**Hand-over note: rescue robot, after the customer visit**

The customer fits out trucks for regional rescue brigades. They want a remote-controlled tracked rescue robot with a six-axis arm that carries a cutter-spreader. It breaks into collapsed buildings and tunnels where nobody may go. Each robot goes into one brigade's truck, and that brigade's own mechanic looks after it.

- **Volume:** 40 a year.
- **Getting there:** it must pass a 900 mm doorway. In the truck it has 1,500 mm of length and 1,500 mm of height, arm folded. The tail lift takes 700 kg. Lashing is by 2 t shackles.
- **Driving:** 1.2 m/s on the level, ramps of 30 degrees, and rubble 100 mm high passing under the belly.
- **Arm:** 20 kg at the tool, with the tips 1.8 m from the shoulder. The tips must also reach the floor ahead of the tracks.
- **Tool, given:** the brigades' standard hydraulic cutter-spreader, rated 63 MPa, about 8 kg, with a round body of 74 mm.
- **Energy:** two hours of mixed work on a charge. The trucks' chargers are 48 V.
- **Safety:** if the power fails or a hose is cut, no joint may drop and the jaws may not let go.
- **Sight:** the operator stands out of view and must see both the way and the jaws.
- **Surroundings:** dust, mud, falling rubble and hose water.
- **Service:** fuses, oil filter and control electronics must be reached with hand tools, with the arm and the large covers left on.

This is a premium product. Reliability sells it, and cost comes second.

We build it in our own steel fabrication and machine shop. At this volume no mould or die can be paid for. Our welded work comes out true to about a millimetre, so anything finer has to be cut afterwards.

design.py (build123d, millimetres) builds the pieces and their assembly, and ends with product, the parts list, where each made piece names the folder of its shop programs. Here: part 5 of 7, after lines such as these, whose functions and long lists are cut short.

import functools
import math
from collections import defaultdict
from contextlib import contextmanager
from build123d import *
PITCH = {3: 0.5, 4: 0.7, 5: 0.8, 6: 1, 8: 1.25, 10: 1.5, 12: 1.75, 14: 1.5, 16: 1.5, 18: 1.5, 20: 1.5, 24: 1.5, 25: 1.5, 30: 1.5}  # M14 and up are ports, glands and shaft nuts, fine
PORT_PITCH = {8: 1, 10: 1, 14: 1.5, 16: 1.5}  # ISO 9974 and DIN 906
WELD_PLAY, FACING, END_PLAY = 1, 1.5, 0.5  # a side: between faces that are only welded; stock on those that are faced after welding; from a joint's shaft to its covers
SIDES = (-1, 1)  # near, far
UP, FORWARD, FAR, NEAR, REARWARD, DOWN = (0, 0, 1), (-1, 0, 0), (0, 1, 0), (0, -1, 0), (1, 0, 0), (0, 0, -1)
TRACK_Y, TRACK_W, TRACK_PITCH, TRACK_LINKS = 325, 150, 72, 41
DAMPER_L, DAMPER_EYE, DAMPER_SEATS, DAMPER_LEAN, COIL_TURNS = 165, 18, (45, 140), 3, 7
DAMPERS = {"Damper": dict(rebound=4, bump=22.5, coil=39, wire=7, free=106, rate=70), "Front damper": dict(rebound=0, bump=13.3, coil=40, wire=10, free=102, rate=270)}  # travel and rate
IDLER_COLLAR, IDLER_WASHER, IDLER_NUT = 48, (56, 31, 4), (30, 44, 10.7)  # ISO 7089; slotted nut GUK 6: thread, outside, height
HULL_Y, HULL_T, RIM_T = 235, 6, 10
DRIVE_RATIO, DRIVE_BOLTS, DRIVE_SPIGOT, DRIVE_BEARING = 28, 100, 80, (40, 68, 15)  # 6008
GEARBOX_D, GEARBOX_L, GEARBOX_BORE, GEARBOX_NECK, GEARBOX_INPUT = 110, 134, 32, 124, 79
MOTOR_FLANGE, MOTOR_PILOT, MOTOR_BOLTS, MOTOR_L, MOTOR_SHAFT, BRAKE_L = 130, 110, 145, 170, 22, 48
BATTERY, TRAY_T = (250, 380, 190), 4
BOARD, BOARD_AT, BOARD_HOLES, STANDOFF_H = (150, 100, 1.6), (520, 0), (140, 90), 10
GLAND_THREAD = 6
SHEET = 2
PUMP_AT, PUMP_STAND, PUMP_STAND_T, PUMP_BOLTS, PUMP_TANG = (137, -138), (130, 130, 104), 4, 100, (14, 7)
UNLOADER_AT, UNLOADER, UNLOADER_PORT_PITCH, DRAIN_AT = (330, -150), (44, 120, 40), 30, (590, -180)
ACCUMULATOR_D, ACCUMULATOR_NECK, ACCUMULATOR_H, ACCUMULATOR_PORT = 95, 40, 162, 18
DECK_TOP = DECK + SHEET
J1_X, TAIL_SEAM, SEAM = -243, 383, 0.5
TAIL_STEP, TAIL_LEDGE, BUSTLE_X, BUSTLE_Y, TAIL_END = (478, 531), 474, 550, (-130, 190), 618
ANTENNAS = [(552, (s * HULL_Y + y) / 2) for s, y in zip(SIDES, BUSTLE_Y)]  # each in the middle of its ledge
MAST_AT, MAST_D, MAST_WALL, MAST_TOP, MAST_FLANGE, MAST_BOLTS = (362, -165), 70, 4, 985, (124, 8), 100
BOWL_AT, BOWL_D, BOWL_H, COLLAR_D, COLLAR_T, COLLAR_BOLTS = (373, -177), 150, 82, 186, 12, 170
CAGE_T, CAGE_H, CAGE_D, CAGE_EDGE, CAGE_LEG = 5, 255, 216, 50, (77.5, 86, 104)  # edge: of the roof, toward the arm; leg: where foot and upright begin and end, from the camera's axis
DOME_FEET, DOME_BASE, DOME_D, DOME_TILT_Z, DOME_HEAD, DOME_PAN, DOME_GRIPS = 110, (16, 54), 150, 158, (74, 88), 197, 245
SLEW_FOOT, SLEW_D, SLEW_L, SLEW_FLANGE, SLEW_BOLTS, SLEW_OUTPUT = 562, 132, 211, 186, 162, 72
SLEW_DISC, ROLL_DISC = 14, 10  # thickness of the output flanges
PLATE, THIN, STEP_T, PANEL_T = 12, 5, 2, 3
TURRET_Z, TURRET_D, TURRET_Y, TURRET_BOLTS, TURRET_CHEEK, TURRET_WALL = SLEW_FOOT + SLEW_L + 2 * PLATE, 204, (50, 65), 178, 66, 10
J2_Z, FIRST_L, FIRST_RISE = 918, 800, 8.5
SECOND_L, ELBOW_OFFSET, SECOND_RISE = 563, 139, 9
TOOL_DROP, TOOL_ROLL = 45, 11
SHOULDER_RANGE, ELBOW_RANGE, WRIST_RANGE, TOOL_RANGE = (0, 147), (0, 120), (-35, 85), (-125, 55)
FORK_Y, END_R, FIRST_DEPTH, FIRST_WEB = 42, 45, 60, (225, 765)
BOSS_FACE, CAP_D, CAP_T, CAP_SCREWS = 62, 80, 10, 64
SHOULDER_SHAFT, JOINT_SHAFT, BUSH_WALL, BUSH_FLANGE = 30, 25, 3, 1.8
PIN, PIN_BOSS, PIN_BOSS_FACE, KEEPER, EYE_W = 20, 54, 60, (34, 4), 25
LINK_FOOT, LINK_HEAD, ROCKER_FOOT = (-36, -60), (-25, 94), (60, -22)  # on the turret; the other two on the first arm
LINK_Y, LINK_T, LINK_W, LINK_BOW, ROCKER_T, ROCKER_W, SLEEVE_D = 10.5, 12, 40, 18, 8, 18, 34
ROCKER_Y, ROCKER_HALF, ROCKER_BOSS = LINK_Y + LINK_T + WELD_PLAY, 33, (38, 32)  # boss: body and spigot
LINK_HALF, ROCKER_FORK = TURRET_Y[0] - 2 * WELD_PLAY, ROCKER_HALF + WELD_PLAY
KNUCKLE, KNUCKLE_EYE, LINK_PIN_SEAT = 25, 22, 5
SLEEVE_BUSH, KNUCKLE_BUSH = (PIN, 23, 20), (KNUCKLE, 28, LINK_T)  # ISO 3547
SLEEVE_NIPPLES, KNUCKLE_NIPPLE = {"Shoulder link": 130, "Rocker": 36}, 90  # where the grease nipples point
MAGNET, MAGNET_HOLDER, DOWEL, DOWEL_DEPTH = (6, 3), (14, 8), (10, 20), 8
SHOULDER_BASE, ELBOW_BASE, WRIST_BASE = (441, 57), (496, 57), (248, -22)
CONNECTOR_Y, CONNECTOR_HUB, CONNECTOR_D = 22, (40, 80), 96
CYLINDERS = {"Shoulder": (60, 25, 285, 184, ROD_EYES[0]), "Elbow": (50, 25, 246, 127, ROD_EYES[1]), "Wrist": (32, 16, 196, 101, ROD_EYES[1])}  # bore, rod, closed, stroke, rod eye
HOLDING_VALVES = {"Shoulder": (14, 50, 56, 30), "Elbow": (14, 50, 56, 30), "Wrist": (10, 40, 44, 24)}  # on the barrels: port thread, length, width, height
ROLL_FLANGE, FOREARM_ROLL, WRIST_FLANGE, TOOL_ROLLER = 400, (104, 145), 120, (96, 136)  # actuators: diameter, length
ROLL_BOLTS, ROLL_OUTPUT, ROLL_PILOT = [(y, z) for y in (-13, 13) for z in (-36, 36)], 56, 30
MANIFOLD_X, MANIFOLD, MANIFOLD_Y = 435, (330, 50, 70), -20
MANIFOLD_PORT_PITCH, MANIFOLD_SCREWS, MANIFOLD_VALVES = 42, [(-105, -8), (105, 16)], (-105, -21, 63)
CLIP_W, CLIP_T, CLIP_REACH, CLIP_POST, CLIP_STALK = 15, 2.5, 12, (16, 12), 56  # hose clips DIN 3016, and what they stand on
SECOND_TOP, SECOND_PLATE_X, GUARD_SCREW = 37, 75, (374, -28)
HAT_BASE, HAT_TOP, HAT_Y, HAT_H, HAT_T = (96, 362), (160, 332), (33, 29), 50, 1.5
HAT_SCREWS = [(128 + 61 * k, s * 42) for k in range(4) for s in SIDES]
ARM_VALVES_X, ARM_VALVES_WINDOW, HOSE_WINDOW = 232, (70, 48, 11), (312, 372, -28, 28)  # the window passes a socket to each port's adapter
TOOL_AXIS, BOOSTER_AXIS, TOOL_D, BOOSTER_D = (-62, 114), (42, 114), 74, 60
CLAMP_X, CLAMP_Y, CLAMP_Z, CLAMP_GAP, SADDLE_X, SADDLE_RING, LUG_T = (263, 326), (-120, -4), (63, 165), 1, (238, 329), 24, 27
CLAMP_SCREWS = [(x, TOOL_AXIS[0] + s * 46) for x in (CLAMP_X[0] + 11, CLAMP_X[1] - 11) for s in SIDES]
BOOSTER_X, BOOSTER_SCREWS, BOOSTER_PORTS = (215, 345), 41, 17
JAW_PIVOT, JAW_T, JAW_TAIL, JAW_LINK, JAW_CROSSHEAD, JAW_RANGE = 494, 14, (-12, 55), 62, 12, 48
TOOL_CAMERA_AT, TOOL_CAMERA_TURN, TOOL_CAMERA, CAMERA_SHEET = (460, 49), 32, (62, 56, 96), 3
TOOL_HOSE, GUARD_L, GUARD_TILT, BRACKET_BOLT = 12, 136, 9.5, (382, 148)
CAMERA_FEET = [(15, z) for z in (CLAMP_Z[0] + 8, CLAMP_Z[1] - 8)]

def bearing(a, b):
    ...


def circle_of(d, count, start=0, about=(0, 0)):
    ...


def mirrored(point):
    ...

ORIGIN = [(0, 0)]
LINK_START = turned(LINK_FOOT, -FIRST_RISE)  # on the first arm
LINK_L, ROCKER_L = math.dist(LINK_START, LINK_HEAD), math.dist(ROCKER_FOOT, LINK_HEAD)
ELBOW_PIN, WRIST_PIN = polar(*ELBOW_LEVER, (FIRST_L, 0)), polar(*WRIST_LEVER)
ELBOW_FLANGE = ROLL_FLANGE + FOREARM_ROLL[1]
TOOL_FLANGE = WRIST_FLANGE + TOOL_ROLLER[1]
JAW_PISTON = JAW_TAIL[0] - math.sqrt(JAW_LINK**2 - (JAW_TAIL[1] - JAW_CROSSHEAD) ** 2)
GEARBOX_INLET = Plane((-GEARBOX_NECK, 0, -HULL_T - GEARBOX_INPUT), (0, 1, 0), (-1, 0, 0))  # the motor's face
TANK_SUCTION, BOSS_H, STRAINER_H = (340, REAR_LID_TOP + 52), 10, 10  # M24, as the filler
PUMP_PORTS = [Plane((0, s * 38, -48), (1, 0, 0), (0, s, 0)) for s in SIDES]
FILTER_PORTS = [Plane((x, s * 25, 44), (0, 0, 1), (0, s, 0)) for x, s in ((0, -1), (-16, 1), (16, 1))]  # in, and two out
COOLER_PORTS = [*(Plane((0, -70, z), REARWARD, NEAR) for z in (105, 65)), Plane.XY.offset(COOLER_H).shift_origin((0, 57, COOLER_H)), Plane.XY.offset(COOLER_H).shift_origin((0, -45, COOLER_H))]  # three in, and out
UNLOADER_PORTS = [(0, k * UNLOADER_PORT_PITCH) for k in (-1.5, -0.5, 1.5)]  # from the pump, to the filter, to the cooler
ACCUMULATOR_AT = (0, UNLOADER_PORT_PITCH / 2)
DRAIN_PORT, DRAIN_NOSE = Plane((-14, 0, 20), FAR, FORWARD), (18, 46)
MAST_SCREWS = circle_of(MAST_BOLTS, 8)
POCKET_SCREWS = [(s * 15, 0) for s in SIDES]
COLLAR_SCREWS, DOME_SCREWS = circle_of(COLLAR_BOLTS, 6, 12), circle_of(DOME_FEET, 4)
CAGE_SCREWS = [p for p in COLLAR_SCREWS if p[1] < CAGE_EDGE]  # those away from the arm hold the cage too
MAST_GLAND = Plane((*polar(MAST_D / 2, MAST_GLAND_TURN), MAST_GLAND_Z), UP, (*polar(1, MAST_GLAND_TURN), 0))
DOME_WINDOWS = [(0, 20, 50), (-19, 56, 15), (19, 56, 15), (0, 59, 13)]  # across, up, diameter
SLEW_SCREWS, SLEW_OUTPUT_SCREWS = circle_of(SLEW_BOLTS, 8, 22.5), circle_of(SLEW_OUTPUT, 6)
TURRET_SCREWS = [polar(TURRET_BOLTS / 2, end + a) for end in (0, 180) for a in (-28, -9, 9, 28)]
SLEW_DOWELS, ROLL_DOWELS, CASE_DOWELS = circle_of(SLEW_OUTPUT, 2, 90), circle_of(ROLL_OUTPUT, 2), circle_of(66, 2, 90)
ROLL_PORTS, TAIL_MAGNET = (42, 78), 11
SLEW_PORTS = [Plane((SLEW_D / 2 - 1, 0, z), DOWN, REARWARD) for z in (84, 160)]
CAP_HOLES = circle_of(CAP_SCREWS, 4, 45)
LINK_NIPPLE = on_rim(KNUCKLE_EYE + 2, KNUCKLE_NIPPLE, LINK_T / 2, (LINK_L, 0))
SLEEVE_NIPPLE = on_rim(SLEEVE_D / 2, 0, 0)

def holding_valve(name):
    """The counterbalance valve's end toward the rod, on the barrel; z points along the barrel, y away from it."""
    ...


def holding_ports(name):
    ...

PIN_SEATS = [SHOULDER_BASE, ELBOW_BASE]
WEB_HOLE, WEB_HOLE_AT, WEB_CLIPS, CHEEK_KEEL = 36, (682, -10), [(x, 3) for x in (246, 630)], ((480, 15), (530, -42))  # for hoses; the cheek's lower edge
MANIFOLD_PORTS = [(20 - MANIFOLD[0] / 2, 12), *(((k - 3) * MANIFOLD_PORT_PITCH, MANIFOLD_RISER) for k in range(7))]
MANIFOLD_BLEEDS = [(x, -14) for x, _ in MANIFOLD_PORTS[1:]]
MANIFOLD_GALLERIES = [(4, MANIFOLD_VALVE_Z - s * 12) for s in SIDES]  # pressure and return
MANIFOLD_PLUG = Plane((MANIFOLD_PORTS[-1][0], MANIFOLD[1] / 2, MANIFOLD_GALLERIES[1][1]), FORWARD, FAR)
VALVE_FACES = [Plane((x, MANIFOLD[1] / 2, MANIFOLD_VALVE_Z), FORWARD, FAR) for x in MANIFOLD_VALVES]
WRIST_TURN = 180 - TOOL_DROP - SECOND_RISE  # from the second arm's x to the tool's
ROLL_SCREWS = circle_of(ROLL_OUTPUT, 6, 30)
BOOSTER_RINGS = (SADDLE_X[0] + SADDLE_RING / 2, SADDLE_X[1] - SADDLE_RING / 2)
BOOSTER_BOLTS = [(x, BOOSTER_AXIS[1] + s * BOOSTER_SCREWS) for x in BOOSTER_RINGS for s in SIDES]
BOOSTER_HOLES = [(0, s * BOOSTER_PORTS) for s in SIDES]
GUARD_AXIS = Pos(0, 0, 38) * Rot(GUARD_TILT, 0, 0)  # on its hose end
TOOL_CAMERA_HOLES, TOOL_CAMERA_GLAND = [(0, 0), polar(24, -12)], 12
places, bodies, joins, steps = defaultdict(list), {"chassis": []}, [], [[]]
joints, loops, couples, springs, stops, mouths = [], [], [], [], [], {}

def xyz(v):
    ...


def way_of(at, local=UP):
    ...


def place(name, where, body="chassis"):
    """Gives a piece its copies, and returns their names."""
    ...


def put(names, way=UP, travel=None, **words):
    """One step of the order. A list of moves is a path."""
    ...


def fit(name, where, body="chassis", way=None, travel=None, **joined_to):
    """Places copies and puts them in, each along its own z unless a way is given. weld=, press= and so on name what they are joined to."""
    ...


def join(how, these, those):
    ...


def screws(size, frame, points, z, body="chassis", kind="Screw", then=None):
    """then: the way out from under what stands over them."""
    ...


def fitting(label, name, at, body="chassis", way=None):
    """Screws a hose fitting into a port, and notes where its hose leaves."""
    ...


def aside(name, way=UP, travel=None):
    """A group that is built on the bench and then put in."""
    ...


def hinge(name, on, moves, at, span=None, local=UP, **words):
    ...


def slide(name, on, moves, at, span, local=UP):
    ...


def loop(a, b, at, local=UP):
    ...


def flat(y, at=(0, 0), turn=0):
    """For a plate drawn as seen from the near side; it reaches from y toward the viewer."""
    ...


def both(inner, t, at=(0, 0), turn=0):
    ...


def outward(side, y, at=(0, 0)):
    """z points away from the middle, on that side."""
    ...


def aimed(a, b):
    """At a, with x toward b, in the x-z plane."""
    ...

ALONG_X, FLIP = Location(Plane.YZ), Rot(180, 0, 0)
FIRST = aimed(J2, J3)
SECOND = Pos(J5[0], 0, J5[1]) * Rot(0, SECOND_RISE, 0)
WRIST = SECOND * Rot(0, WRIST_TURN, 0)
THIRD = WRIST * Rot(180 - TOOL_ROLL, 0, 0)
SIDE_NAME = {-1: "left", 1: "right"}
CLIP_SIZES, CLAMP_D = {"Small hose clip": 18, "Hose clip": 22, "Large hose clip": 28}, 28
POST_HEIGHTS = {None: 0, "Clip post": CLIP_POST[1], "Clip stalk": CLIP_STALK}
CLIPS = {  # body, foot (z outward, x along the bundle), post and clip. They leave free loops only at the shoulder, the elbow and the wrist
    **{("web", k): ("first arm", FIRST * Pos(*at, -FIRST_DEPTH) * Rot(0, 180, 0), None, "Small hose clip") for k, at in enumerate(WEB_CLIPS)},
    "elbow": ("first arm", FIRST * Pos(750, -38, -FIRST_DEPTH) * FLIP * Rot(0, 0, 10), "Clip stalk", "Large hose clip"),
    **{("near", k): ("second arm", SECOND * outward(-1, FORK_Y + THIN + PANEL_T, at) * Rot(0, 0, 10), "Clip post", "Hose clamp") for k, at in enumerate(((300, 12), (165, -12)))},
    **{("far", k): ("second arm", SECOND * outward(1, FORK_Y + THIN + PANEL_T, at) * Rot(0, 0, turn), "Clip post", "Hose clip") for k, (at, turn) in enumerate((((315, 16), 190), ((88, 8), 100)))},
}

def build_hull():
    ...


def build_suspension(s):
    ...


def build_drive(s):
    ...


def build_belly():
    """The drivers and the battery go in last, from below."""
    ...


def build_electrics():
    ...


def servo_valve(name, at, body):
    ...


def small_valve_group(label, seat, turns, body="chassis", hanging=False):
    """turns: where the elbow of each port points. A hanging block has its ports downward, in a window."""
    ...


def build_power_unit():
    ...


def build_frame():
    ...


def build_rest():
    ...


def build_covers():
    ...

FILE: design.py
def build_mast():
    foot, bowl = Pos(*MAST_AT, DECK_TOP), Pos(*BOWL_AT, MAST_TOP)
    with aside("Mast"):
        tube = fit("Mast", Pos(*MAST_AT, 0))
        fit("Mast flange", foot, way=DOWN, travel=30, weld=tube)
        cup = fit("Mast bowl", bowl, travel=30, weld=tube)
        fit("Bowl flange", bowl * Pos(0, 0, BOWL_H - PLATE + 1), travel=30, weld=cup)
        fit("Mast gland", Pos(*MAST_AT, 0) * Location(MAST_GLAND), travel=30)
    for p in MAST_SCREWS:
        screws("M6x16", foot, [p], MAST_FLANGE[1], kind="Bolt", then=(1.2 * p[0], 1.2 * p[1], 70))
    lid = bowl * Pos(0, 0, BOWL_H + 1)
    base = lid * Pos(0, 0, COLLAR_T)
    yoke = base * Rot(0, 0, DOME_PAN)
    head = yoke * Pos(0, 0, DOME_TILT_Z)
    with aside("Dome camera"):
        fit("Bowl lid", lid)
        r = DOME_HEAD[0]
        put(place("Dome base", base) + place("Dome yoke", yoke, "camera yoke") + place("Dome head", head, "camera head") + place("Dome lens", head * ALONG_X * Pos(*DOME_WINDOWS[0][:2], r - 14), "camera head")
            + place("Dome lamp", [head * ALONG_X * Pos(y, z, r - 34) for y, z, _ in DOME_WINDOWS[1:3]], "camera head"))
        screws("M6x20", lid * FLIP, DOME_SCREWS, 0)
    with aside("Camera cage", UP, 300):
        roof = fit("Cage roof", base * Pos(0, 0, CAGE_H))
        fit("Cage leg", [base * Rot(0, 0, bearing((0, 0), p) - 90) for p in CAGE_SCREWS], way=DOWN, travel=40, weld=roof)
    for p in COLLAR_SCREWS:
        screws("M6x25", lid, [p], COLLAR_T + CAGE_T * (p in CAGE_SCREWS), then=(0.8 * p[0], 0.8 * p[1], 60))
    hinge("camera pan", "chassis", "camera yoke", yoke, (-180, 180))
    hinge("camera tilt", "camera yoke", "camera head", head, (-90, 90), NEAR)


def cylinder(name, frame, base, pin, barrel_on, rod_on, swing, way, travel):
    """Puts in a cylinder with its hose ends, from its base pin to its rod's pin."""
    at, label, (_, _, closed, stroke, _) = frame * aimed(base, pin), name.lower(), CYLINDERS[name]
    length = math.dist(base, pin)
    with aside(f"{name} cylinder", way, travel):
        put(place(f"{name} barrel", at, f"{label} barrel") + place(f"{name} rod", at * Pos(length, 0, 0), f"{label} rod"))
        for k, port in enumerate(holding_ports(name)):
            fitting((name, k), "Small hose end" if name == "Wrist" else "Hose end", at * Location(holding_valve(name)) * Pos(*port), f"{label} barrel")
    hinge(f"{label} barrel", barrel_on, f"{label} barrel", at, swing, NEAR)
    slide(f"{label} rod", f"{label} barrel", f"{label} rod", at, (closed - length, closed + stroke - length), REARWARD)
    loop(f"{label} rod", rod_on, at * Pos(length, 0, 0), NEAR)


def clevis_pin(name, frame, at, half, body, ear, sunk=0):
    pin = fit(name, frame * flat(sunk - half, at), body, travel=2 * half + 30, press=[ear])
    fit("Knuckle circlip" if name == "Knuckle pin" else "Wheel circlip", frame * outward(1, half + WELD_PLAY + 0.05, at), body, travel=15, snap=pin)


def magnet(at, shaft, body):
    """In an aluminium holder, which keeps its field out of the steel shaft; both faces lie at z = 0."""
    with aside("Magnet", way_of(at), 40):
        holder = fit("Magnet holder", at, body)
        fit("Encoder magnet", at * Pos(0, 0, -MAGNET[1]), body, travel=15, glue=holder)
    join("glue", holder, shaft)


def dowels(face, points, host, body):
    fit("Dowel", [face * Pos(*p, -DOWEL_DEPTH) for p in points], body, travel=25, press=host)


def base_pin(frame, at, body):
    fit("Base pin", frame * flat(0, at), body, travel=150)
    for s in SIDES:
        end = frame * outward(s, PIN_BOSS_FACE - KEEPER[1], at)
        fit("Keeper", end, body, travel=20)
        screws("M6x16", end, ORIGIN, KEEPER[1], body, "Countersunk screw")


def main_shaft(name, frame, face, hub_r, turn, fork, link):
    """The shaft of a joint, locked in the link by a set screw, and the cap and encoder on the fork."""
    at = frame * Rot(0, -turn, 0) * Rot(-90, 0, 0)
    with aside(name, way_of(frame, FAR), 170):
        shaft = fit(name, at, link)
        magnet(at * Pos(0, 0, face - END_PLAY), shaft, link)
    fit("Set screw M8x10", at * Pos(hub_r + 9, 0, 0) * ALONG_X, link, travel=25)
    for s, piece in zip(SIDES, ("Joint cap", "Joint encoder")):
        fit(piece, frame * outward(s, face), fork, travel=30)
        screws("M5x16", frame * outward(s, face), CAP_HOLES, CAP_T, fork, "Countersunk screw")


def connector(name, frame, flange, body):
    """Hub, two cheeks and the flange for a roll actuator, welded."""
    hub = fit("Connector hub", frame * Rot(0, -HUB_SCREW[name], 0) * Rot(-90, 0, 0), body)
    cheeks = [fit(f"{name} cheek", frame * at, body, way_of(frame, (0, s, 0)), 40, weld=hub)[0] for s, at in zip(SIDES, both(CONNECTOR_Y, PLATE))]
    fit("Connector flange", flange, body, travel=40, weld=cheeks)


HUB_SCREW = {"Elbow": -40, "Wrist": -90}  # where the set screw points


def roll_actuator(name, at, fixed, turning, turn=0):
    (d, length), output = FOREARM_ROLL if name == "Forearm roll" else TOOL_ROLLER, at * Rot(0, 0, turn)
    with aside(name, way_of(at), 40):
        case, shaft = put(place(f"{name} case", at, fixed) + place(f"{name} shaft", output, turning))
        dowels(at * FLIP, CASE_DOWELS, [case], fixed)
        dowels(output * Pos(0, 0, length), ROLL_DOWELS, [shaft], turning)
        magnet(output * Pos(0, 0, TAIL_MAGNET) * FLIP, [shaft], turning)
    for k, z in enumerate(ROLL_PORTS):
        mouths[name, k] = (fixed, at * Pos(d / 2 + 5, 0, z))
    screws("M8x20", at * FLIP, ROLL_BOLTS, PLATE, fixed)
    fit("Shaft encoder", at * Pos(0, 0, -4), fixed, -way_of(at), 22)

def pinned_link(name, foot, half, inner, t, way):
    """Two plates on a bushed sleeve, from their pivot to the knuckle of the shoulder's four-bar."""
    body, axis, frames = name.lower(), FIRST * flat(0, foot, SLEEVE_NIPPLES[name]), [FIRST * at for at in both(inner, t, foot, bearing(foot, LINK_HEAD))]
    with aside(name, way):
        sleeve = fit(f"{name} sleeve", axis, body)
        plates = [fit(name, at, body, (0, s, 0), 60, weld=sleeve)[0] for s, at in zip(SIDES, frames)]
        for s, plate, at in zip(SIDES, plates, frames):
            fit("Sleeve bush", axis * Pos(0, 0, -s * (half - 0.7 - SLEEVE_BUSH[2] / 2)), body, (0, s, 0), 40, press=sleeve)
            if name == "Shoulder link":
                fit("Knuckle bush", at * Pos(LINK_L, 0, t / 2) * Rot(0, 0, KNUCKLE_NIPPLE), body, (0, s, 0), 30, press=[plate])
                fit("Grease nipple", at * Location(LINK_NIPPLE), body, travel=20)
        fit("Grease nipple", axis * Location(SLEEVE_NIPPLE) * Pos(0, 0, 0.5), body, travel=20)
    return plates


def build_shoulder():
    plate = Pos(J1_X, 0, SLEW_FOOT + SLEW_L)
    fit("Slew plate", plate, "turret", travel=40)
    screws("M10x25", plate, SLEW_OUTPUT_SCREWS, PLATE, "turret")
    axis = Pos(J1_X, 0, J2_Z)
    with aside("Turret", UP, 60):
        foot = fit("Turret foot", plate * Pos(0, 0, PLATE), "turret")
        cheeks = [fit(f"Turret cheek {SIDE_NAME[s]}", axis * outward(s, TURRET_Y[0]) * Rot(0, 0, 90 + 90 * s), "turret", UP, 40, weld=foot)[0] for s in SIDES]
        fit("Turret wall", [Pos(J1_X + x, 0, TURRET_Z) * ALONG_X for x in (-TURRET_CHEEK + 2, TURRET_CHEEK - 2 - TURRET_WALL)], "turret", UP, 200, weld=foot)
        for s, cheek in zip(SIDES, cheeks):
            fit("Shoulder bush", axis * outward(s, TURRET_Y[0]), "turret", (0, -s, 0), 30, press=[cheek])
    screws("M8x20", plate, TURRET_SCREWS, 2 * PLATE, "turret")
    pinned_link("Shoulder link", LINK_START, LINK_HALF, LINK_Y, LINK_T, [(0, 0, 23), (-40, 0, 20), (0, 0, 200)])
    clevis_pin("Link pin", FIRST, LINK_START, TURRET_Y[1], "turret", cheeks[0], LINK_PIN_SEAT)
    hinge("slew", "chassis", "turret", plate, (-90, 90), after={"shoulder": 70, "elbow": 70})


def build_first_arm():
    body, up = "first arm", way_of(FIRST)
    with aside("First arm", [way_of(FIRST, (52, 0, 0)), (0, 0, 300)]):
        web = fit("First web", FIRST * Pos(0, 0, -FIRST_DEPTH), body)
        hub = place("Shoulder hub", FIRST * Rot(0, 180, 0) * Rot(-90, 0, 0), body)
        sides = []
        for s, at in zip(SIDES, both(FORK_Y, THIN)):
            sides.append(fit("First side", FIRST * at, body, (0, s, 0), 40, weld=web + hub))
            if s < 0:
                put(hub, FAR, 120)
        box = fit("First box", FIRST, body, travel=130, weld=web + sides[0] + sides[1])
        for s, side, cheek_at, step_at, panel_at in zip(SIDES, sides, both(FORK_Y - THIN, THIN), both(FORK_Y + THIN, STEP_T), both(FORK_Y + THIN + STEP_T, PANEL_T)):
            out = (0, s, 0)
            cheek = fit("First cheek", FIRST * cheek_at, body, up, 200, weld=side + box)
            step = fit("First step", FIRST * step_at, body, out, 40, weld=side)
            fit("First panel", FIRST * panel_at, body, out, 40, weld=step)
            fit("Rocker boss", FIRST * outward(s, 0, ROCKER_FOOT), body, (0, -s, 0), 15, weld=side)
            fit("Pin boss", [FIRST * outward(s, 0, p) for p in PIN_SEATS], body, out, 70, weld=cheek)
            forks.append(fit("Fork boss", FIRST * outward(s, FORK_Y, (FIRST_L, 0)), body, out, 40, weld=side))
        fit("Clip stalk", CLIPS["elbow"][1], body, travel=20, weld=web)
        fit("Web grommet", FIRST * Pos(*WEB_HOLE_AT, -FIRST_DEPTH), body, travel=30, snap=web)
        for s, fork in zip(SIDES, forks[-2:]):
            fit("Joint bush", FIRST * outward(s, FORK_Y, (FIRST_L, 0)), body, (0, -s, 0), 30, press=fork)
        block = FIRST * Pos(MANIFOLD_X, MANIFOLD_Y, -FIRST_DEPTH)
        length, width, height = MANIFOLD
        with aside("Arm valves", -up, 60):
            fit("Arm manifold", block, body)
            fit("Bleed valve", [block * outward(-1, width / 2, p) for p in MANIFOLD_BLEEDS], body, travel=20)
            fit("Taper plug", block * Location(MANIFOLD_PLUG), body, travel=20)
            for face in VALVE_FACES:
                servo_valve("Arm valve", block * Location(face), body)
            for k, (port, turn) in enumerate(zip(MANIFOLD_PORTS, MANIFOLD_TURNS)):
                fitting(("manifold", k), "Narrow elbow" if k == 7 else "Hose elbow", block * Pos(*port, -height) * FLIP * Rot(0, 0, turn), body)
            used, plugged = MANIFOLD_GALLERIES
            for s in SIDES:
                fit("Gallery plug", block * Pos(s * length / 2, *plugged) * Rot(0, 90 * s, 0), body, travel=20)
                fitting(("gallery", s), "Narrow gallery elbow" if s > 0 else "Gallery elbow", block * Pos(s * length / 2, *used) * Rot(0, 90 * s, 0) * Rot(0, 0, 90 - 90 * s), body)
        fit("Screw M8x16", [block * Pos(*p, THIN) for p in MANIFOLD_SCREWS], body, travel=70)
    main_shaft("Shoulder shaft", Pos(J1_X, 0, J2_Z), TURRET_Y[1], SHOULDER_SHAFT / 2, 180 + FIRST_RISE, "turret", body)
    hinge("shoulder", "turret", body, FIRST, SHOULDER_RANGE, NEAR, after={"elbow": 60})
    rockers = pinned_link("Rocker", ROCKER_FOOT, ROCKER_HALF, ROCKER_Y, ROCKER_T, [(20, 0, 6), (0, 0, 200)])
    clevis_pin("Rocker pin", FIRST, ROCKER_FOOT, FORK_Y + THIN, body, "Rocker boss-1")
    cylinder("Shoulder", FIRST, SHOULDER_BASE, LINK_HEAD, body, "rocker", (-10, 10), up, 150)
    base_pin(FIRST, SHOULDER_BASE, body)
    clevis_pin("Knuckle pin", FIRST, LINK_HEAD, ROCKER_Y + ROCKER_T, "rocker", rockers[0])
    hinge("shoulder link", "turret", "shoulder link", FIRST * flat(0, LINK_START), (-2, 73))
    hinge("rocker", body, "rocker", FIRST * flat(0, ROCKER_FOOT), (-82, 2))
    loop("rocker", "shoulder link", FIRST * flat(0, LINK_HEAD))


forks, MANIFOLD_TURNS = [], (200, 180, 160, 25, 25, 25, 25, 25)


def build_elbow():
    frame, roll = SECOND * Pos(SECOND_L, 0, -ELBOW_OFFSET), SECOND * Pos(ELBOW_FLANGE, 0, 0) * Rot(0, 180, 0) * ALONG_X
    with aside("Elbow", way_of(FIRST), 200):
        connector("Elbow", frame, roll * Pos(0, 0, -PLATE), "elbow")
        roll_actuator("Forearm roll", roll, "elbow", "second arm")
        build_second_arm()
        build_wrist()
        cylinder("Elbow", FIRST, ELBOW_BASE, ELBOW_PIN, "first arm", "elbow", (-10, 10), way_of(FIRST, FORWARD), 80)
        clevis_pin("Rod pin", FIRST, ELBOW_PIN, CONNECTOR_Y + PLATE, "elbow", "Elbow cheek-1")
    main_shaft("Joint shaft", FIRST * Pos(FIRST_L, 0, 0), BOSS_FACE, JOINT_SHAFT / 2, HUB_SCREW["Elbow"] - SECOND_RISE - FIRST_RISE, "first arm", "elbow")
    base_pin(FIRST, ELBOW_BASE, "first arm")
    hinge("elbow", "first arm", "elbow", frame, ELBOW_RANGE, FAR)
    hinge("forearm roll", "elbow", "second arm", roll, (-90, 90), after={"elbow": 60})


def build_second_arm():
    body, up, end = "second arm", way_of(SECOND), SECOND * Pos(ROLL_FLANGE, 0, 0) * Rot(0, 0, 180) * ALONG_X
    top = SECOND * Pos(0, 0, SECOND_TOP)
    with aside("Second arm", way_of(end), 40):
        flange = fit("Second flange", end, body)
        for s, guard_at, side_at, panel_at in zip(SIDES, both(FORK_Y - THIN, THIN), both(FORK_Y, THIN), both(FORK_Y + THIN, PANEL_T)):
            out = (0, s, 0)
            forks.append(fit("Second side", SECOND * side_at, body, out, 40, weld=flange))
            guard = fit("Second guard", SECOND * guard_at, body, -up, 90, weld=forks[-1])
            panel = fit("Second panel", SECOND * panel_at, body, out, 40, weld=forks[-1])
            fit("Clip post", [CLIPS["near" if s < 0 else "far", k][1] for k in range(2)], body, travel=20, weld=panel)
            fit("Pin boss", SECOND * outward(s, 0, WRIST_BASE), body, out, 70, weld=guard)
            forks.append(fit("Fork boss", SECOND * outward(s, FORK_Y), body, out, 40, weld=forks[-1]))
        plate = fit("Second top", top, body, travel=40, weld=flange + forks[-4] + forks[-2])
        fit("Window trim", top, body, travel=30, snap=plate)
        for s, fork in zip(SIDES, forks[-3::2]):
            fit("Joint bush", SECOND * outward(s, FORK_Y), body, (0, -s, 0), 30, press=fork)
    screws("M8x20", end, ROLL_SCREWS, PLATE, body, then=up * -100)
    small_valve_group("arm", top * Pos(ARM_VALVES_X, 0, THIN), (195, 165, -26, 26, 0, 0), body, hanging=True)
    fit("Hat", top * Pos(0, 0, THIN), body, travel=80)
    screws("M4x6", top, HAT_SCREWS, THIN + HAT_T, body, "Button screw")
    fit("Button screw M4x6", [SECOND * outward(s, FORK_Y, GUARD_SCREW) for s in SIDES], body, travel=20)


def build_wrist():
    roll = WRIST * Pos(WRIST_FLANGE, 0, 0) * ALONG_X
    with aside("Wrist", [way_of(SECOND, (0, 0, -8)), way_of(SECOND, (-400, 0, -40))]):
        connector("Wrist", WRIST, roll * Pos(0, 0, -PLATE), "wrist")
        roll_actuator("Tool roll", roll, "wrist", "third arm", 180 - TOOL_ROLL)
        fit("Third arm", THIRD, "third arm", way_of(THIRD, REARWARD), 40)
        screws("M8x35", THIRD * ALONG_X, ROLL_SCREWS, TOOL_FLANGE + LUG_T, "third arm")
        cylinder("Wrist", SECOND, WRIST_BASE, WRIST_PIN, "second arm", "wrist", (-10, 12), way_of(SECOND, REARWARD), 80)
        clevis_pin("Rod pin", SECOND, WRIST_PIN, CONNECTOR_Y + PLATE, "wrist", "Wrist cheek-1")
    main_shaft("Joint shaft", SECOND, BOSS_FACE, JOINT_SHAFT / 2, HUB_SCREW["Wrist"] - WRIST_TURN, "second arm", "wrist")
    base_pin(SECOND, WRIST_BASE, "second arm")
    hinge("wrist pitch", "second arm", "wrist", SECOND, WRIST_RANGE, FAR, after={"elbow": 60})
    hinge("tool roll", "wrist", "third arm", roll, TOOL_RANGE, after={"elbow": 60})


def build_tool():
    body, along, up, near = "third arm", way_of(THIRD, REARWARD), way_of(THIRD), way_of(THIRD, FAR)
    block, tool = ["Third arm-1"], THIRD * Pos(0, *TOOL_AXIS)
    pivot, crosshead = tool * Pos(JAW_PIVOT, 0, 0), (JAW_PISTON, JAW_CROSSHEAD)
    unit = place("Tool body", tool, body) + place("Tool guard", tool, body) + place("Tool piston", pivot * Pos(JAW_PISTON, 0, 0), "tool piston")
    for name, half in (("upper", pivot), ("lower", pivot * FLIP)):
        unit += place(f"{name.title()} blade", half * flat(0), f"{name} blade") + place(f"{name.title()} link", half * flat(0, crosshead, bearing(crosshead, JAW_TAIL)), f"{name} link")
        hinge("jaws" if name == "upper" else "lower blade", body, f"{name} blade", half * flat(0), (0, JAW_RANGE) if name == "upper" else (-1, JAW_RANGE + 1))
        hinge(f"{name} link", "tool piston", f"{name} link", half * flat(0, crosshead), (-35, 5))
        loop(f"{name} link", f"{name} blade", half * flat(0, JAW_TAIL))
    slide("tool piston", body, "tool piston", tool, (-78, 2.7), REARWARD)
    put(unit, up, 120)
    join("snap", unit[1:2], unit[:1])
    clamp = fit("Tool clamp", THIRD, body, up, 60)
    screws("M8x55", THIRD, CLAMP_SCREWS, CLAMP_Z[1] - 12, body)
    join("clamp", unit[:1], block + clamp)
    with aside("Camera bracket", along, 60):
        bracket = fit("Camera bracket", THIRD, body)
        fit("Camera bridge", THIRD * Pos(420, 54.5, BOOSTER_AXIS[1]) * Rot(90, 0, 0) * Rot(0, 5, 0), body, near, 40, weld=bracket)
        fit("Cover nut", THIRD * outward(1, CLAMP_Y[1], BRACKET_BOLT) * FLIP, body, travel=15, weld=bracket)
        fit("Bolt M5x10", THIRD * outward(1, CLAMP_Y[1] + CAMERA_SHEET, BRACKET_BOLT), body, travel=20)
    screws("M5x12", THIRD * ALONG_X, CAMERA_FEET, SADDLE_X[1] + CAMERA_SHEET, body)
    axis = THIRD * Pos(0, *BOOSTER_AXIS)
    booster = fit("Intensifier", axis, body, near, 80)
    clamps = fit("Intensifier clamp", [axis * Pos(x, 0, 0) * ALONG_X for x in BOOSTER_RINGS], body, near, 60)
    screws("M6x30", THIRD * Rot(-90, 0, 0), [(x, -z) for x, z in BOOSTER_BOLTS], BOOSTER_AXIS[0] + 19, body)
    join("clamp", booster, block + clamps)
    for k, (p, turn, colour) in enumerate(zip(BOOSTER_HOLES, (-75, -55), ("Black", "Red"))):
        outlet = axis * Pos(BOOSTER_X[0], *p) * ALONG_X * FLIP * Rot(0, 0, 180)
        end = fitting(("intensifier out", k), "Tool hose end", outlet, body)
        fit(f"{colour} hose guard", outlet, body, travel=25, press=end)
        mouths["guard", k] = (body, outlet * GUARD_AXIS * Pos(0, 0, GUARD_L - 6))
        fitting(("intensifier in", k), "Hose elbow", axis * Pos(BOOSTER_X[1], *p) * ALONG_X * Rot(0, 0, turn), body)
    camera = THIRD * Pos(*TOOL_CAMERA_AT, BOOSTER_AXIS[1]) * Rot(0, 0, TOOL_CAMERA_TURN)
    put(place("Tool camera", camera, body) + place("Camera window", camera, body), way_of(camera, REARWARD), 100)
    screws("M4x10", camera, TOOL_CAMERA_HOLES, TOOL_CAMERA[2] / 2 + CAMERA_SHEET, body)
    screws("M4x10", camera * FLIP, [mirrored(p) for p in TOOL_CAMERA_HOLES], TOOL_CAMERA[2] / 2 + CAMERA_SHEET, body)


def clip_seat(label):
    _, foot, post, _ = CLIPS[label]
    return foot * Pos(0, 0, POST_HEIGHTS[post])


def build_clips():
    for label, (body, _, post, name) in CLIPS.items():
        seat = clip_seat(label)
        fit(name, seat, body, travel=30 if name in CLIP_SIZES else 15)
        if not post:
            fit("Screw M6x8", seat * Pos(0, 0, 2), body, [way_of(seat) * 60, Vector(FAR) * 150])
        elif name in CLIP_SIZES:
            screws("M6x12", seat, ORIGIN, 2, body)


def build():
    build_hull()
    for s in SIDES:
        build_suspension(s)
    for s in SIDES:
        build_drive(s)
    for stage in (build_electrics, build_rest, build_power_unit, build_frame, build_covers, build_mast, build_shoulder, build_first_arm, build_elbow, build_tool, build_clips, build_belly):
        stage()
    fit("Antenna", [Pos(*p, TAIL_LEDGE + SHEET) for p in ANTENNAS], travel=40)


def copies(name, piece):
    return [at * piece for at in places[name]]


# ---------------------------------------------------------------- Materials and bought units
S235, S355, DC01, C45, FREE, PIN_STEEL, ALU = "mild steel S235", "structural steel S355", "steel DC01", "steel C45", "free-cutting steel 11SMnPb30", "alloy steel 42CrMo4", "aluminium 6061-T6"
YELLOW, GREY, BLACK, WHITE = "#e9c410 paint", "#83868b paint", "#222224 paint", "#e8e8e6 paint"
BRONZE, ZINC, BLACKENED, RUBBER, PLASTIC = "#b08a50 brass", "zinc steel", "blackened steel", "black rubber", "black plastic"
DAMPER = {name: f"coil-over oil damper {DAMPER_L} mm, stroke {d['rebound'] + d['bump']} mm with bump rubber, spring {d['rate']} N/mm, free length {d['free']} mm" for name, d in DAMPERS.items()}
GEARBOX = f"right-angle planetary gearbox {DRIVE_RATIO}:1, 300 N m, hollow output {GEARBOX_BORE}"
MOTOR = "servo motor 48 V 3 kW, 3000 rpm, 9.5 N m, with 16 N m spring brake and encoder"
PUMP_MOTOR, PUMP = "brushless motor 48 V 2.5 kW, 3000 rpm", "gear pump 2.5 cm3, 7 l/min at 160 bar, 50 mm spigot"
SLEW, FOREARM_ACTUATOR, TOOL_ACTUATOR = (f"helical hydraulic rotary actuator {torque} N m at 160 bar, 180 degrees, with load-holding valve and dowel holes" for torque in (600, 300, 150))
CYLINDER = {name: f"hydraulic cylinder {bore_d}/{rod} x {stroke}, compact, 250 bar, with self-lubricating eyes and a double counterbalance valve that relieves at 210 bar" for name, (bore_d, rod, _, stroke, _) in CYLINDERS.items()}
TOOL = "hydraulic cutter-spreader with its cylinder 56/24 x 80, 630 bar, 270 mm opening, with a load-holding double pilot-operated check valve on its cylinder, relief valve and two 720 bar tail hoses"
SMALL_VALVE, ARM_VALVE = (f"direct-drive servo valve ISO 10372 size 01, {flow} l/min, 210 bar, spring-centred with P shut and A and B open to T, leakage 0.15 l/min, with O-rings and lead" for flow in (2, 6))
WORK_CAMERA = "work camera with lamp 12 V 5 W, 120 degree lens, IP68"
DOME_CAMERA = "pan-tilt dome camera 12 V 20 W with its motors, IP67"


def made(material, finish):
    return {"material": material, "finish": finish}


def bought(what, material, finish, grams, threads=()):
    return {"bought": what, "material": material, "finish": finish, "grams": grams, **({"threads": threads} if threads else {})}


def taps(m, points, face, depth, plane=Plane.XY, male=False, pitch=None):
    return [{"male": male, "d": m, "pitch": pitch or PITCH[m], "from": xyz(plane.from_local_coords((*p, face))), "to": xyz(plane.from_local_coords((*p, face + depth)))} for p in points]


def holding_threads(name):
    m = HOLDING_VALVES[name][0]
    return taps(m, holding_ports(name), 0, -m, holding_valve(name), pitch=PORT_PITCH[m])


def in_manifold(x, y, z):
    return xyz((FIRST * Pos(MANIFOLD_X + x, MANIFOLD_Y + y, z - FIRST_DEPTH)).position)


PIECES = {
    "Hull belly": made(S355, GREY),
    "Hull side": made(S355, GREY),
    "Hull rim": made(S355, GREY),
    "Belly plate": made(S355, GREY),
    "Belly gasket": made("rubber NBR", RUBBER),
    "Floor rail": made(S235, GREY),
    "Bracket pad": made(S355, GREY),
    "Tow eye": made(S355, GREY),
    "Lid gasket": made("foam", RUBBER),
    "Hatch gasket": made("rubber NBR", RUBBER),
    "Hatch": made(S235, GREY),
    "Hatch pull": made(S235, GREY),
    "Shelf": made(S235, GREY),
    "Shelf rail": made(S235, GREY),
    "Front lid": made(S355, GREY),
    "Rear lid": made(S355, GREY),
    "Pivot post": made(C45, BRONZE),
    "Pivot bush": made("phosphor bronze", "bronze"),
    "Pivot cap": made(FREE, BRONZE),
    "Grease nipple": bought("grease nipple M6, DIN 71412 A, straight", ZINC, ZINC, 3.1, taps(6, ORIGIN, -5.5, 5.5, male=True)),
    "Swing arm": made(C45, BRONZE),
    "Bell crank": made(C45, BRONZE),
    "Double spring bracket": made(C45, BRONZE),
    "Spring bracket": made(C45, BRONZE),
    "Roller bracket": made(C45, BRONZE),
    "Road wheel": made(C45, BRONZE),
    "Idler": made(C45, BRONZE),
    "Roller": made(C45, BRONZE),
    "Wheel cap": made(FREE, BRONZE),
    "Wheel axle": made(C45, ZINC),
    "Wheel bearing outer ring": bought("double-row angular contact ball bearing 3204-2RS, 20 x 47 x 20.6", "steel", "steel", 110),
    "Wheel bearing inner ring": bought("double-row angular contact ball bearing 3204-2RS, 20 x 47 x 20.6", "steel", "steel", 55),
    "Wheel seal": bought("rotary shaft seal 25 x 40 x 5, with dust lip, nbr", "rubber NBR", RUBBER, 7),
    "Roller cap": made(FREE, BRONZE),
    "Roller axle": made(C45, ZINC),
    "Roller bearing outer ring": bought("double-row angular contact ball bearing 3003-2RS, 17 x 35 x 14", "steel", "steel", 37),
    "Roller bearing inner ring": bought("double-row angular contact ball bearing 3003-2RS, 17 x 35 x 14", "steel", "steel", 18),
    "Roller seal": bought("rotary shaft seal 22 x 28 x 4, nbr", "rubber NBR", RUBBER, 2),
    "Wheel circlip": bought("shaft circlip DIN 471 20 x 1.2, groove 19 x 1.3", "spring steel", BLACKENED, 1.3),
    "Roller circlip": bought("shaft circlip DIN 471 17 x 1, groove 16.2 x 1.1", "spring steel", BLACKENED, 0.8),
    "Shaft circlip": bought("retaining ring for a 32 mm shaft, 1.5 thick, to DIN 471", "spring steel", BLACKENED, 2.5),
    "Knuckle circlip": bought("shaft circlip DIN 471 25 x 1.2, groove 23.9 x 1.3", "spring steel", BLACKENED, 1.9),
    "Idler axle": made(PIN_STEEL, ZINC),
    "Idler washer": bought("plain washer for M30, 31 x 56 x 4, 300 HV", "steel", ZINC, 53),
    "Idler nut": bought("self-locking slotted shaft nut GUK 6, M30 x 1.5, 44 across", "steel", ZINC, 52, taps(IDLER_NUT[0], ORIGIN, 0, IDLER_NUT[2])),
    "Tension nut": made(FREE, ZINC),
    "Tension stud": {"bought": "ROD M10x125", "finish": ZINC},
    "Damper body": bought(DAMPER["Damper"], "steel", BLACK, 260),
    "Damper rod": bought(DAMPER["Damper"], "steel", BLACK, 130),
    "Damper spring": bought(DAMPER["Damper"], "spring steel", BLACK, 260),
    "Front damper body": bought(DAMPER["Front damper"], "steel", BLACK, 340),
    "Front damper rod": bought(DAMPER["Front damper"], "steel", BLACK, 140),
    "Front damper spring": bought(DAMPER["Front damper"], "spring steel", BLACK, 520),
    "Track": bought(f"rubber track {TRACK_W} x {TRACK_PITCH} x {TRACK_LINKS}, steel cords and cores, antistatic", "rubber NR", RUBBER, 19000),
    "Sprocket": made(PIN_STEEL, "#6b6446 paint"),
    "Drive housing": made(C45, BRONZE),
    "Drive shaft": made("alloy steel 42CrMo4", "steel"),
    "Bearing spacer": made(C45, "steel"),
    "Sprocket washer": made(C45, BRONZE),
    "Drive bearing outer ring": bought("ball bearing 6008-2RS, 40 x 68 x 15", "steel", "steel", 125),
    "Drive bearing inner ring": bought("ball bearing 6008-2RS, 40 x 68 x 15", "steel", "steel", 70),
    "Shaft seal": bought("rotary shaft seal 45 x 62 x 8, double lip, nbr", "rubber NBR", RUBBER, 20),
    "Sprocket key": bought("parallel key DIN6885 A 12 x 8 x 45, steel C45", "steel", "steel", 32),
    "Gearbox key": bought("parallel key DIN6885 A 10 x 8 x 70, steel C45", "steel", "steel", 43),
    "Gearbox case": bought(GEARBOX, "aluminium", BLACK, 7500, taps(8, circle_of(DRIVE_BOLTS, 6, 30), -HULL_T, -15) + taps(8, circle_of(MOTOR_BOLTS, 4, 45), 0, -16, GEARBOX_INLET)),
    "Gearbox output": bought(GEARBOX, "steel", "steel", 1500),
    "Gearbox input": bought(GEARBOX, "steel", "steel", 700),
    "Track motor": bought(MOTOR, "aluminium", BLACK, 7200),
    "Track rotor": bought(MOTOR, "steel", "steel", 3300),
    "Track brake": bought(MOTOR, "steel", ZINC, 2400),
    "Track encoder": bought(MOTOR, "aluminium", "aluminium", 180),
    "Battery": bought("lithium battery 48 V 80 Ah in a flameproof steel case, with protection (BMS, short-circuit cut-off) and thermistor", "steel", "#2f5f9e paint", 36000),
    "Tray": made(S235, ZINC),
    "Motor driver": bought("servo driver 48 V, 75 A, 150 A peak, CAN, with brake output", "aluminium", "aluminium", 1500),
    "Converter 24 V": bought("DC converter 48 V to 24 V, 15 A", "aluminium", "aluminium", 350),
    "Converter 12 V": bought("DC converter 48 V to 12 V, 8 A", "aluminium", "aluminium", 250),
    "Contactor": bought("DC contactor 250 A with precharge, 24 V coil", "aluminium", PLASTIC, 450),
    "Fuse box": bought("panel fuse box with gasket and screwed lid, IP67, 80 V: main fuse 175 A, three fuses 100 A, fuses 15 A and 25 A", "aluminium", BLACK, 650),
    "Radio": bought("video and data radio 12 V 8 W, with a short-circuit-proof port for each camera", "aluminium", "aluminium", 300),
    "Valve driver": bought("CAN valve driver 24 V: eight servo outputs, a solenoid output and three sensor inputs, each short-circuit-proof", "aluminium", "aluminium", 220),
    "Main switch": bought("battery isolator switch 48 V 300 A with gasket, IP67", "pa6", "red plastic", 250),
    "Charging socket": bought("charging socket 60 V 25 A, two poles, with gasket and screw cap, IP67", "aluminium", "nickel", 110),
    "Control board": made("FR4", "green"),
    "Standoff": bought("hexagon standoff M3 x 10, male and female", "brass", "brass", 2, taps(3, ORIGIN, STANDOFF_H, -6) + taps(3, ORIGIN, 0, -TRAY_T, male=True)),
    "Cable gland": bought("multi-core cable gland M20 x 1.5, 13 mm insert, IP68", "brass", "nickel", 35, taps(20, ORIGIN, 0, -GLAND_THREAD, male=True)),
    "Pump gland": bought("multi-core cable gland M25 x 1.5, 18 mm insert for three cores, IP68", "brass", "nickel", 55, taps(25, ORIGIN, 0, -GLAND_THREAD, male=True)),
    "Mast gland": bought("cable gland M16 x 1.5, 9 mm insert, IP68", "brass", "brass", 22, taps(16, ORIGIN, 0, -GLAND_THREAD, male=True)),
    "Tank tub": made(DC01, BLACK),
    "Tank roof": made(DC01, BLACK),
    "Tank wall": made(DC01, BLACK),
    "Tank boss": made(S235, BLACK),
    "Large tank boss": made(S235, BLACK),
    "Breather": bought("filler breather M24 x 1.5 with dipstick", "pa6", PLASTIC, 35, taps(24, ORIGIN, 0, -12, male=True)),
    "Strainer": bought("screw-in suction strainer 125 micron, M24 x 1.5, port M16 x 1.5", "steel", ZINC, 110, taps(24, ORIGIN, 0, -12, male=True) + taps(16, ORIGIN, STRAINER_H, -13)),
    "Level switch": bought("oil level switch with temperature sensor, M16 x 1.5", "brass", "nickel", 80, taps(16, ORIGIN, 0, -12, male=True)),
    "Pump stand": made(S235, ZINC),
    "Pump motor": bought(PUMP_MOTOR, "aluminium", BLACK, 6500, taps(8, circle_of(PUMP_BOLTS, 4, 45), 0, 14)),
    "Pump rotor": bought(PUMP_MOTOR, "steel", "steel", 3000),
    "Pump gear": bought(PUMP, "steel", "steel", 200),
    "Pump": bought(PUMP, "aluminium", "aluminium", 1400, taps(14, ORIGIN, 0, -14, PUMP_PORTS[0]) + taps(16, ORIGIN, 0, -14, PUMP_PORTS[1])),
    "Filter": bought("pressure filter 6 micron, 15 l/min, 250 bar", "aluminium", BLACK, 1300, [t for port in FILTER_PORTS for t in taps(14, ORIGIN, 0, -13, port)]),
    "Unloading valve": bought("accumulator charging block: check valve, relief valve 180 bar, 24 V unloading and dump solenoid, open without current, and pressure sensor", "aluminium", "aluminium", 1150,
                              taps(14, UNLOADER_PORTS, UNLOADER[2], -13) + taps(ACCUMULATOR_PORT, [ACCUMULATOR_AT], UNLOADER[2], -15)),
    "Accumulator": bought("hydraulic diaphragm accumulator 0.5 l, 210 bar, nitrogen at 130 bar, stud M18 x 1.5", "steel", BLACK, 1600, taps(ACCUMULATOR_PORT, ORIGIN, 0, -12, male=True)),
    "Drain valve": bought("oil drain valve with screw cap, on a foot", "steel", ZINC, 240, taps(14, ORIGIN, 0, -13, DRAIN_PORT)),

    "Oil cooler": bought("oil cooler 0.6 kW with fan 24 V 12 W", "aluminium", "aluminium", 1100, [t for port in COOLER_PORTS for t in taps(14, ORIGIN, 0, -13, port)]),
    "Cooler fan": bought("oil cooler 0.6 kW with fan 24 V 12 W", "pa6", PLASTIC, 280),
    "Small manifold": made(ALU, "aluminium"),
    "Small valve": bought(SMALL_VALVE, "stainless steel", BLACK, 190),
    "Arm valve": bought(ARM_VALVE, "stainless steel", BLACK, 190),
    "Hose end": bought("hose fitting DN6, straight, M14 x 1.5, 315 bar", "steel", ZINC, 60, taps(14, ORIGIN, 0, -11.2, male=True)),
    "Tool hose end": bought("high-pressure hose fitting DN5, 720 bar working and 2,880 bar burst, cone seat, M14 x 1.5", "stainless steel", "stainless steel", 65, taps(14, ORIGIN, 0, -11.2, male=True)),
    "Red hose guard": bought("ribbed kink guard for a 12 mm hose, red", "rubber NBR", "#e0443c rubber", 55),
    "Black hose guard": bought("ribbed kink guard for a 12 mm hose, black", "rubber NBR", RUBBER, 55),
    "Small hose end": bought("hose fitting DN4, straight, M10 x 1, 315 bar", "steel", ZINC, 25, taps(10, ORIGIN, 0, -8, male=True, pitch=1)),
    "Small elbow": bought("hose fitting DN4, 90 degree bend, M10 x 1, 315 bar", "steel", ZINC, 35, taps(10, ORIGIN, 0, -8, male=True, pitch=1)),
    "Gallery elbow": bought("hose fitting DN6, 90 degree bend, M16 x 1.5, 315 bar", "steel", ZINC, 95, taps(16, ORIGIN, 0, -11, male=True)),
    "Suction elbow": bought("hose fitting DN10, 90 degree bend, M16 x 1.5", "steel", ZINC, 130, taps(16, ORIGIN, 0, -11, male=True)),
    "Gallery plug": bought("port plug M16 x 1.5 with soft seal", "steel", ZINC, 22, taps(16, ORIGIN, 0, -11, male=True)),
    "Hose elbow": bought("hose fitting DN6, 90 degree bend, M14 x 1.5, 315 bar", "steel", ZINC, 85, taps(14, ORIGIN, 0, -11, male=True)),
    "Narrow elbow": bought("hose fitting DN4, 90 degree bend, M14 x 1.5, 315 bar", "steel", ZINC, 65, taps(14, ORIGIN, 0, -11, male=True)),
    "Narrow gallery elbow": bought("hose fitting DN4, 90 degree bend, M16 x 1.5, 315 bar", "steel", ZINC, 75, taps(16, ORIGIN, 0, -11, male=True)),
    **{name: bought(f"rubber-lined hose clip DIN 3016, {d} x {CLIP_W}", "steel", BLACKENED, d) for name, d in CLIP_SIZES.items()},
    "Hose clamp": bought(f"rubber-lined pipe clamp {CLAMP_D} x {CLIP_W}, with M6 stud", "steel", BLACKENED, 35, taps(6, ORIGIN, 0, -8, male=True)),
    "Clip post": made(S235, YELLOW),
    "Clip stalk": made(S235, YELLOW),
    "Window trim": bought(f"rubber edge trim for {THIN} mm plate, cut to length", "rubber EPDM", RUBBER, 9),
    "Web grommet": bought("rubber grommet 30 for a 36 hole", "rubber EPDM", RUBBER, 9),
    "Bleed valve": bought("winged bleed valve M5 with sealing nut, 250 bar", "steel", ZINC, 5, taps(5, ORIGIN, 0, -7, male=True)),
    "Front hoop post": made(S235, GREY),
    "Rear hoop post": made(S235, GREY),
    "Hoop beam": made(S235, GREY),
    "Hoop foot": made(S235, GREY),
    "Hoop head": made(S235, GREY),
    "Mast seat": made(S235, GREY),
    "Rest foot": made(S235, GREY),
    "Rest post": made(S235, GREY),
    "Rest pad": bought("rubber tube plug 40 x 40 with buffer head", "rubber NR", RUBBER, 45),
    "Nose spine": made(DC01, YELLOW),
    "Nose stay": made(S235, GREY),
    "Nose flank left": made(DC01, YELLOW),
    "Nose flank right": made(DC01, YELLOW),
    "Nose gusset left": made(DC01, GREY),
    "Nose gusset right": made(DC01, GREY),
    "Nose side left": made(DC01, GREY),
    "Nose side right": made(DC01, GREY),
    "Nose pocket left": made(DC01, GREY),
    "Nose pocket right": made(DC01, GREY),
    "Nose sill left": made(DC01, GREY),
    "Nose sill right": made(DC01, GREY),
    "Nose lintel left": made(DC01, GREY),
    "Nose lintel right": made(DC01, GREY),
    "Nose jowl left": made(DC01, YELLOW),
    "Nose jowl right": made(DC01, YELLOW),
    "Nose brow left": made(DC01, YELLOW),
    "Nose brow right": made(DC01, YELLOW),
    "Sensor tray": made(DC01, GREY),
    "Camera tray": made(DC01, GREY),
    "Visor": made(DC01, YELLOW),
    "Obstacle sensor": bought("ultrasonic obstacle sensor 12 V, CAN", "abs", PLASTIC, 60, taps(4, POCKET_SCREWS, 0, 7)),
    "Nose camera": bought("driving camera 12 V 3 W, IP68", "aluminium", BLACK, 220, taps(4, POCKET_SCREWS, 0, 8)),
    "Lamp": bought("LED lamp 24 V 10 W, M16 stem", "aluminium", BLACK, 150, taps(16, ORIGIN, 0, -14, male=True)),
    "Lamp lens": bought("LED lamp 24 V 10 W, M16 stem", "glass", "clear", 30),
    "Lamp nut": bought("panel nut M16 x 1.5", "brass", "nickel", 8, taps(16, ORIGIN, 0, 5)),
    "Panel nut": bought("panel nut M22 x 1.5", "brass", "nickel", 10, taps(22, ORIGIN, 0, 5, pitch=1.5)),
    "Weld nut": bought("hexagon weld nut M12, 10 high, unplated", "mild steel S235", YELLOW, 14, taps(12, ORIGIN, 0, 10)),
    "Cover nut": bought("hexagon weld nut M5, 4 high, unplated", "mild steel S235", YELLOW, 2, taps(5, ORIGIN, 0, 4)),
    "Deck": made(DC01, YELLOW),
    "Scoop left": made(DC01, GREY),
    "Middle side left": made(DC01, GREY),
    "Scoop right": made(DC01, GREY),
    "Middle side right": made(DC01, GREY),
    "Hood skirt": made(DC01, YELLOW),
    "Hood dome": made(DC01, YELLOW),
    "Blister": made(DC01, YELLOW),
    "Blister lug": made(S235, YELLOW),
    "Cover tab": made(DC01, GREY),
    "Tank housing": made(DC01, YELLOW),
    "Tail deck": made(DC01, YELLOW),
    "Tail ledge": made(DC01, YELLOW),
    "Cooler duct": made(DC01, YELLOW),
    "Bustle cheek": made(DC01, YELLOW),
    "Tail housing": made(DC01, YELLOW),
    "Tail side": made(DC01, GREY),
    "Filler collar": made(S235, YELLOW),
    "Filler lid": made(ALU, YELLOW),
    "Half ring": made(ALU, YELLOW),
    "Grommet": bought("rubber grommet 48 for a 54 hole", "rubber EPDM", RUBBER, 12),
    "Deck plug": bought("snap-in blanking plug for a 20 mm hole", "pa6", "silver plastic", 3),
    "Stop button": bought("emergency stop button 22 mm, 40 mm head, twist release, 2 NC", "pa6", "red plastic", 45, taps(22, ORIGIN, 0, -14, male=True, pitch=1.5)),
    "Alarm": bought("flashing sounder 22 mm, 24 V 1 W", "pa6", "orange plastic", 30, taps(22, ORIGIN, 0, -14, male=True, pitch=1.5)),
    "Antenna": bought("whip antenna 680 mm with loading coils, M12 stud", "steel", BLACK, 220, taps(12, ORIGIN, 0, -12, male=True)),
    "Mast": made(S235, GREY),
    "Mast flange": made(S235, YELLOW),
    "Mast bowl": made(S235, GREY),
    "Bowl flange": made(S235, GREY),
    "Bowl lid": made(ALU, GREY),
    "Cage leg": made(S355, GREY),
    "Cage roof": made(S355, GREY),
    "Dome base": bought(DOME_CAMERA, "aluminium", WHITE, 1500, taps(6, DOME_SCREWS, 0, 12)),
    "Dome yoke": bought(DOME_CAMERA, "aluminium", WHITE, 1400),
    "Dome head": bought(DOME_CAMERA, "aluminium", "#cfd0d2 paint", 1200),
    "Dome lens": bought(DOME_CAMERA, "glass", "#14233f plastic", 20),
    "Dome lamp": bought(DOME_CAMERA, "glass", "#50555a plastic", 2),
    "Pedestal": made(S355, GREY),
    "Pedestal flange": made(S355, GREY),
    "Slew case": bought(SLEW, "steel", BLACK, 12500, taps(20, ORIGIN, -5, 17) + taps(14, ORIGIN, 0, -13, SLEW_PORTS[0]) + taps(14, ORIGIN, 0, -13, SLEW_PORTS[1])),
    "Slew shaft": bought(SLEW, "steel", BLACK, 5500, taps(10, SLEW_OUTPUT_SCREWS, SLEW_L, -SLEW_DISC)),
    "Forearm roll case": bought(FOREARM_ACTUATOR, "steel", BLACK, 4600, taps(20, ORIGIN, -4, 16) + taps(8, ROLL_BOLTS, 0, 11)),
    "Forearm roll shaft": bought(FOREARM_ACTUATOR, "steel", BLACK, 2200, taps(8, ROLL_SCREWS, FOREARM_ROLL[1], -ROLL_DISC)),
    "Tool roll case": bought(TOOL_ACTUATOR, "steel", BLACK, 3800, taps(20, ORIGIN, -4, 16) + taps(8, ROLL_BOLTS, 0, 11)),
    "Tool roll shaft": bought(TOOL_ACTUATOR, "steel", BLACK, 1700, taps(8, ROLL_SCREWS, TOOL_ROLLER[1], -ROLL_DISC)),
    "Shaft encoder": bought("absolute magnetic encoder 36 mm, 14 bit, CAN, M20 nose", "aluminium", BLACK, 110, taps(20, ORIGIN, 0, 14, male=True)),
    "Joint encoder": bought("absolute magnetic encoder 50 mm, 14 bit, CAN, flanged, IP68", "aluminium", BLACK, 380),
    "Encoder magnet": {"bought": "MAGNET 6x3", "finish": "nickel"},
    "Magnet holder": made(ALU, "aluminium"),
    "Dowel": {"bought": "ISO2338 10x20", "finish": "steel"},
    "Slew plate": made(S355, BLACK),
    "Turret foot": made(S355, BLACK),
    "Turret cheek left": made(S355, BLACK),
    "Turret cheek right": made(S355, BLACK),
    "Turret wall": made(S355, BLACK),
    "Joint cap": made(ALU, BLACK),
    "Shoulder shaft": made(PIN_STEEL, "steel"),
    "Joint shaft": made(PIN_STEEL, "steel"),
    "Shoulder bush": bought("flanged bronze bush 30 x 36 x 16, with graphite plugs", "bronze", "bronze", 50),
    "Joint bush": bought("flanged bronze bush 25 x 31 x 21, with graphite plugs", "bronze", "bronze", 50),
    "Rocker pin": made(PIN_STEEL, BLACKENED),
    "Link pin": made(PIN_STEEL, BLACKENED),
    "Knuckle pin": made(PIN_STEEL, BLACKENED),
    "Rod pin": made(PIN_STEEL, BLACKENED),
    "Base pin": made(PIN_STEEL, "steel"),
    "Keeper": made(FREE, BLACKENED),
    "Shoulder link": made(S355, "#8a7a72 paint"),
    "Rocker": made(S355, GREY),
    "Shoulder link sleeve": made(S355, "#8a7a72 paint"),
    "Rocker sleeve": made(S355, GREY),
    "Rocker boss": made(S355, YELLOW),
    "Sleeve bush": bought("wrapped bush 20 x 23 x 20, ISO 3547, steel-backed POM with grease pockets", "steel", "#c9b04a plastic", 14),
    "Knuckle bush": bought("wrapped bush 25 x 28 x 12, ISO 3547, steel-backed POM with grease pockets", "steel", "#c9b04a plastic", 10),
    "Shoulder barrel": bought(CYLINDER["Shoulder"], "steel", "dark grey paint", 4700, holding_threads("Shoulder")),
    "Shoulder rod": bought(CYLINDER["Shoulder"], "steel, hard chromed", "chrome", 1550),
    "Elbow barrel": bought(CYLINDER["Elbow"], "steel", "dark grey paint", 3000, holding_threads("Elbow")),
    "Elbow rod": bought(CYLINDER["Elbow"], "steel, hard chromed", "chrome", 1250),
    "Wrist barrel": bought(CYLINDER["Wrist"], "steel", "dark grey paint", 1400, holding_threads("Wrist")),
    "Wrist rod": bought(CYLINDER["Wrist"], "steel, hard chromed", "chrome", 480),
    "First side": made(S355, YELLOW),
    "First step": made(DC01, YELLOW),
    "First panel": made(S355, YELLOW),
    "First cheek": made(S355, GREY),
    "First web": made(S355, YELLOW),
    "First box": made(S355, YELLOW),
    "Shoulder hub": made(S355, YELLOW),
    "Fork boss": made(S355, YELLOW),
    "Pin boss": made(S355, YELLOW),
    "Arm manifold": made(ALU, "#b9ab94 aluminium"),
    "Elbow cheek": made(S355, BLACK),
    "Wrist cheek": made(S355, BLACK),
    "Connector hub": made(S355, BLACK),
    "Connector flange": made(S355, BLACK),
    "Second side": made(S355, YELLOW),
    "Second panel": made(S355, YELLOW),
    "Second guard": made(S355, GREY),
    "Second top": made(S355, YELLOW),
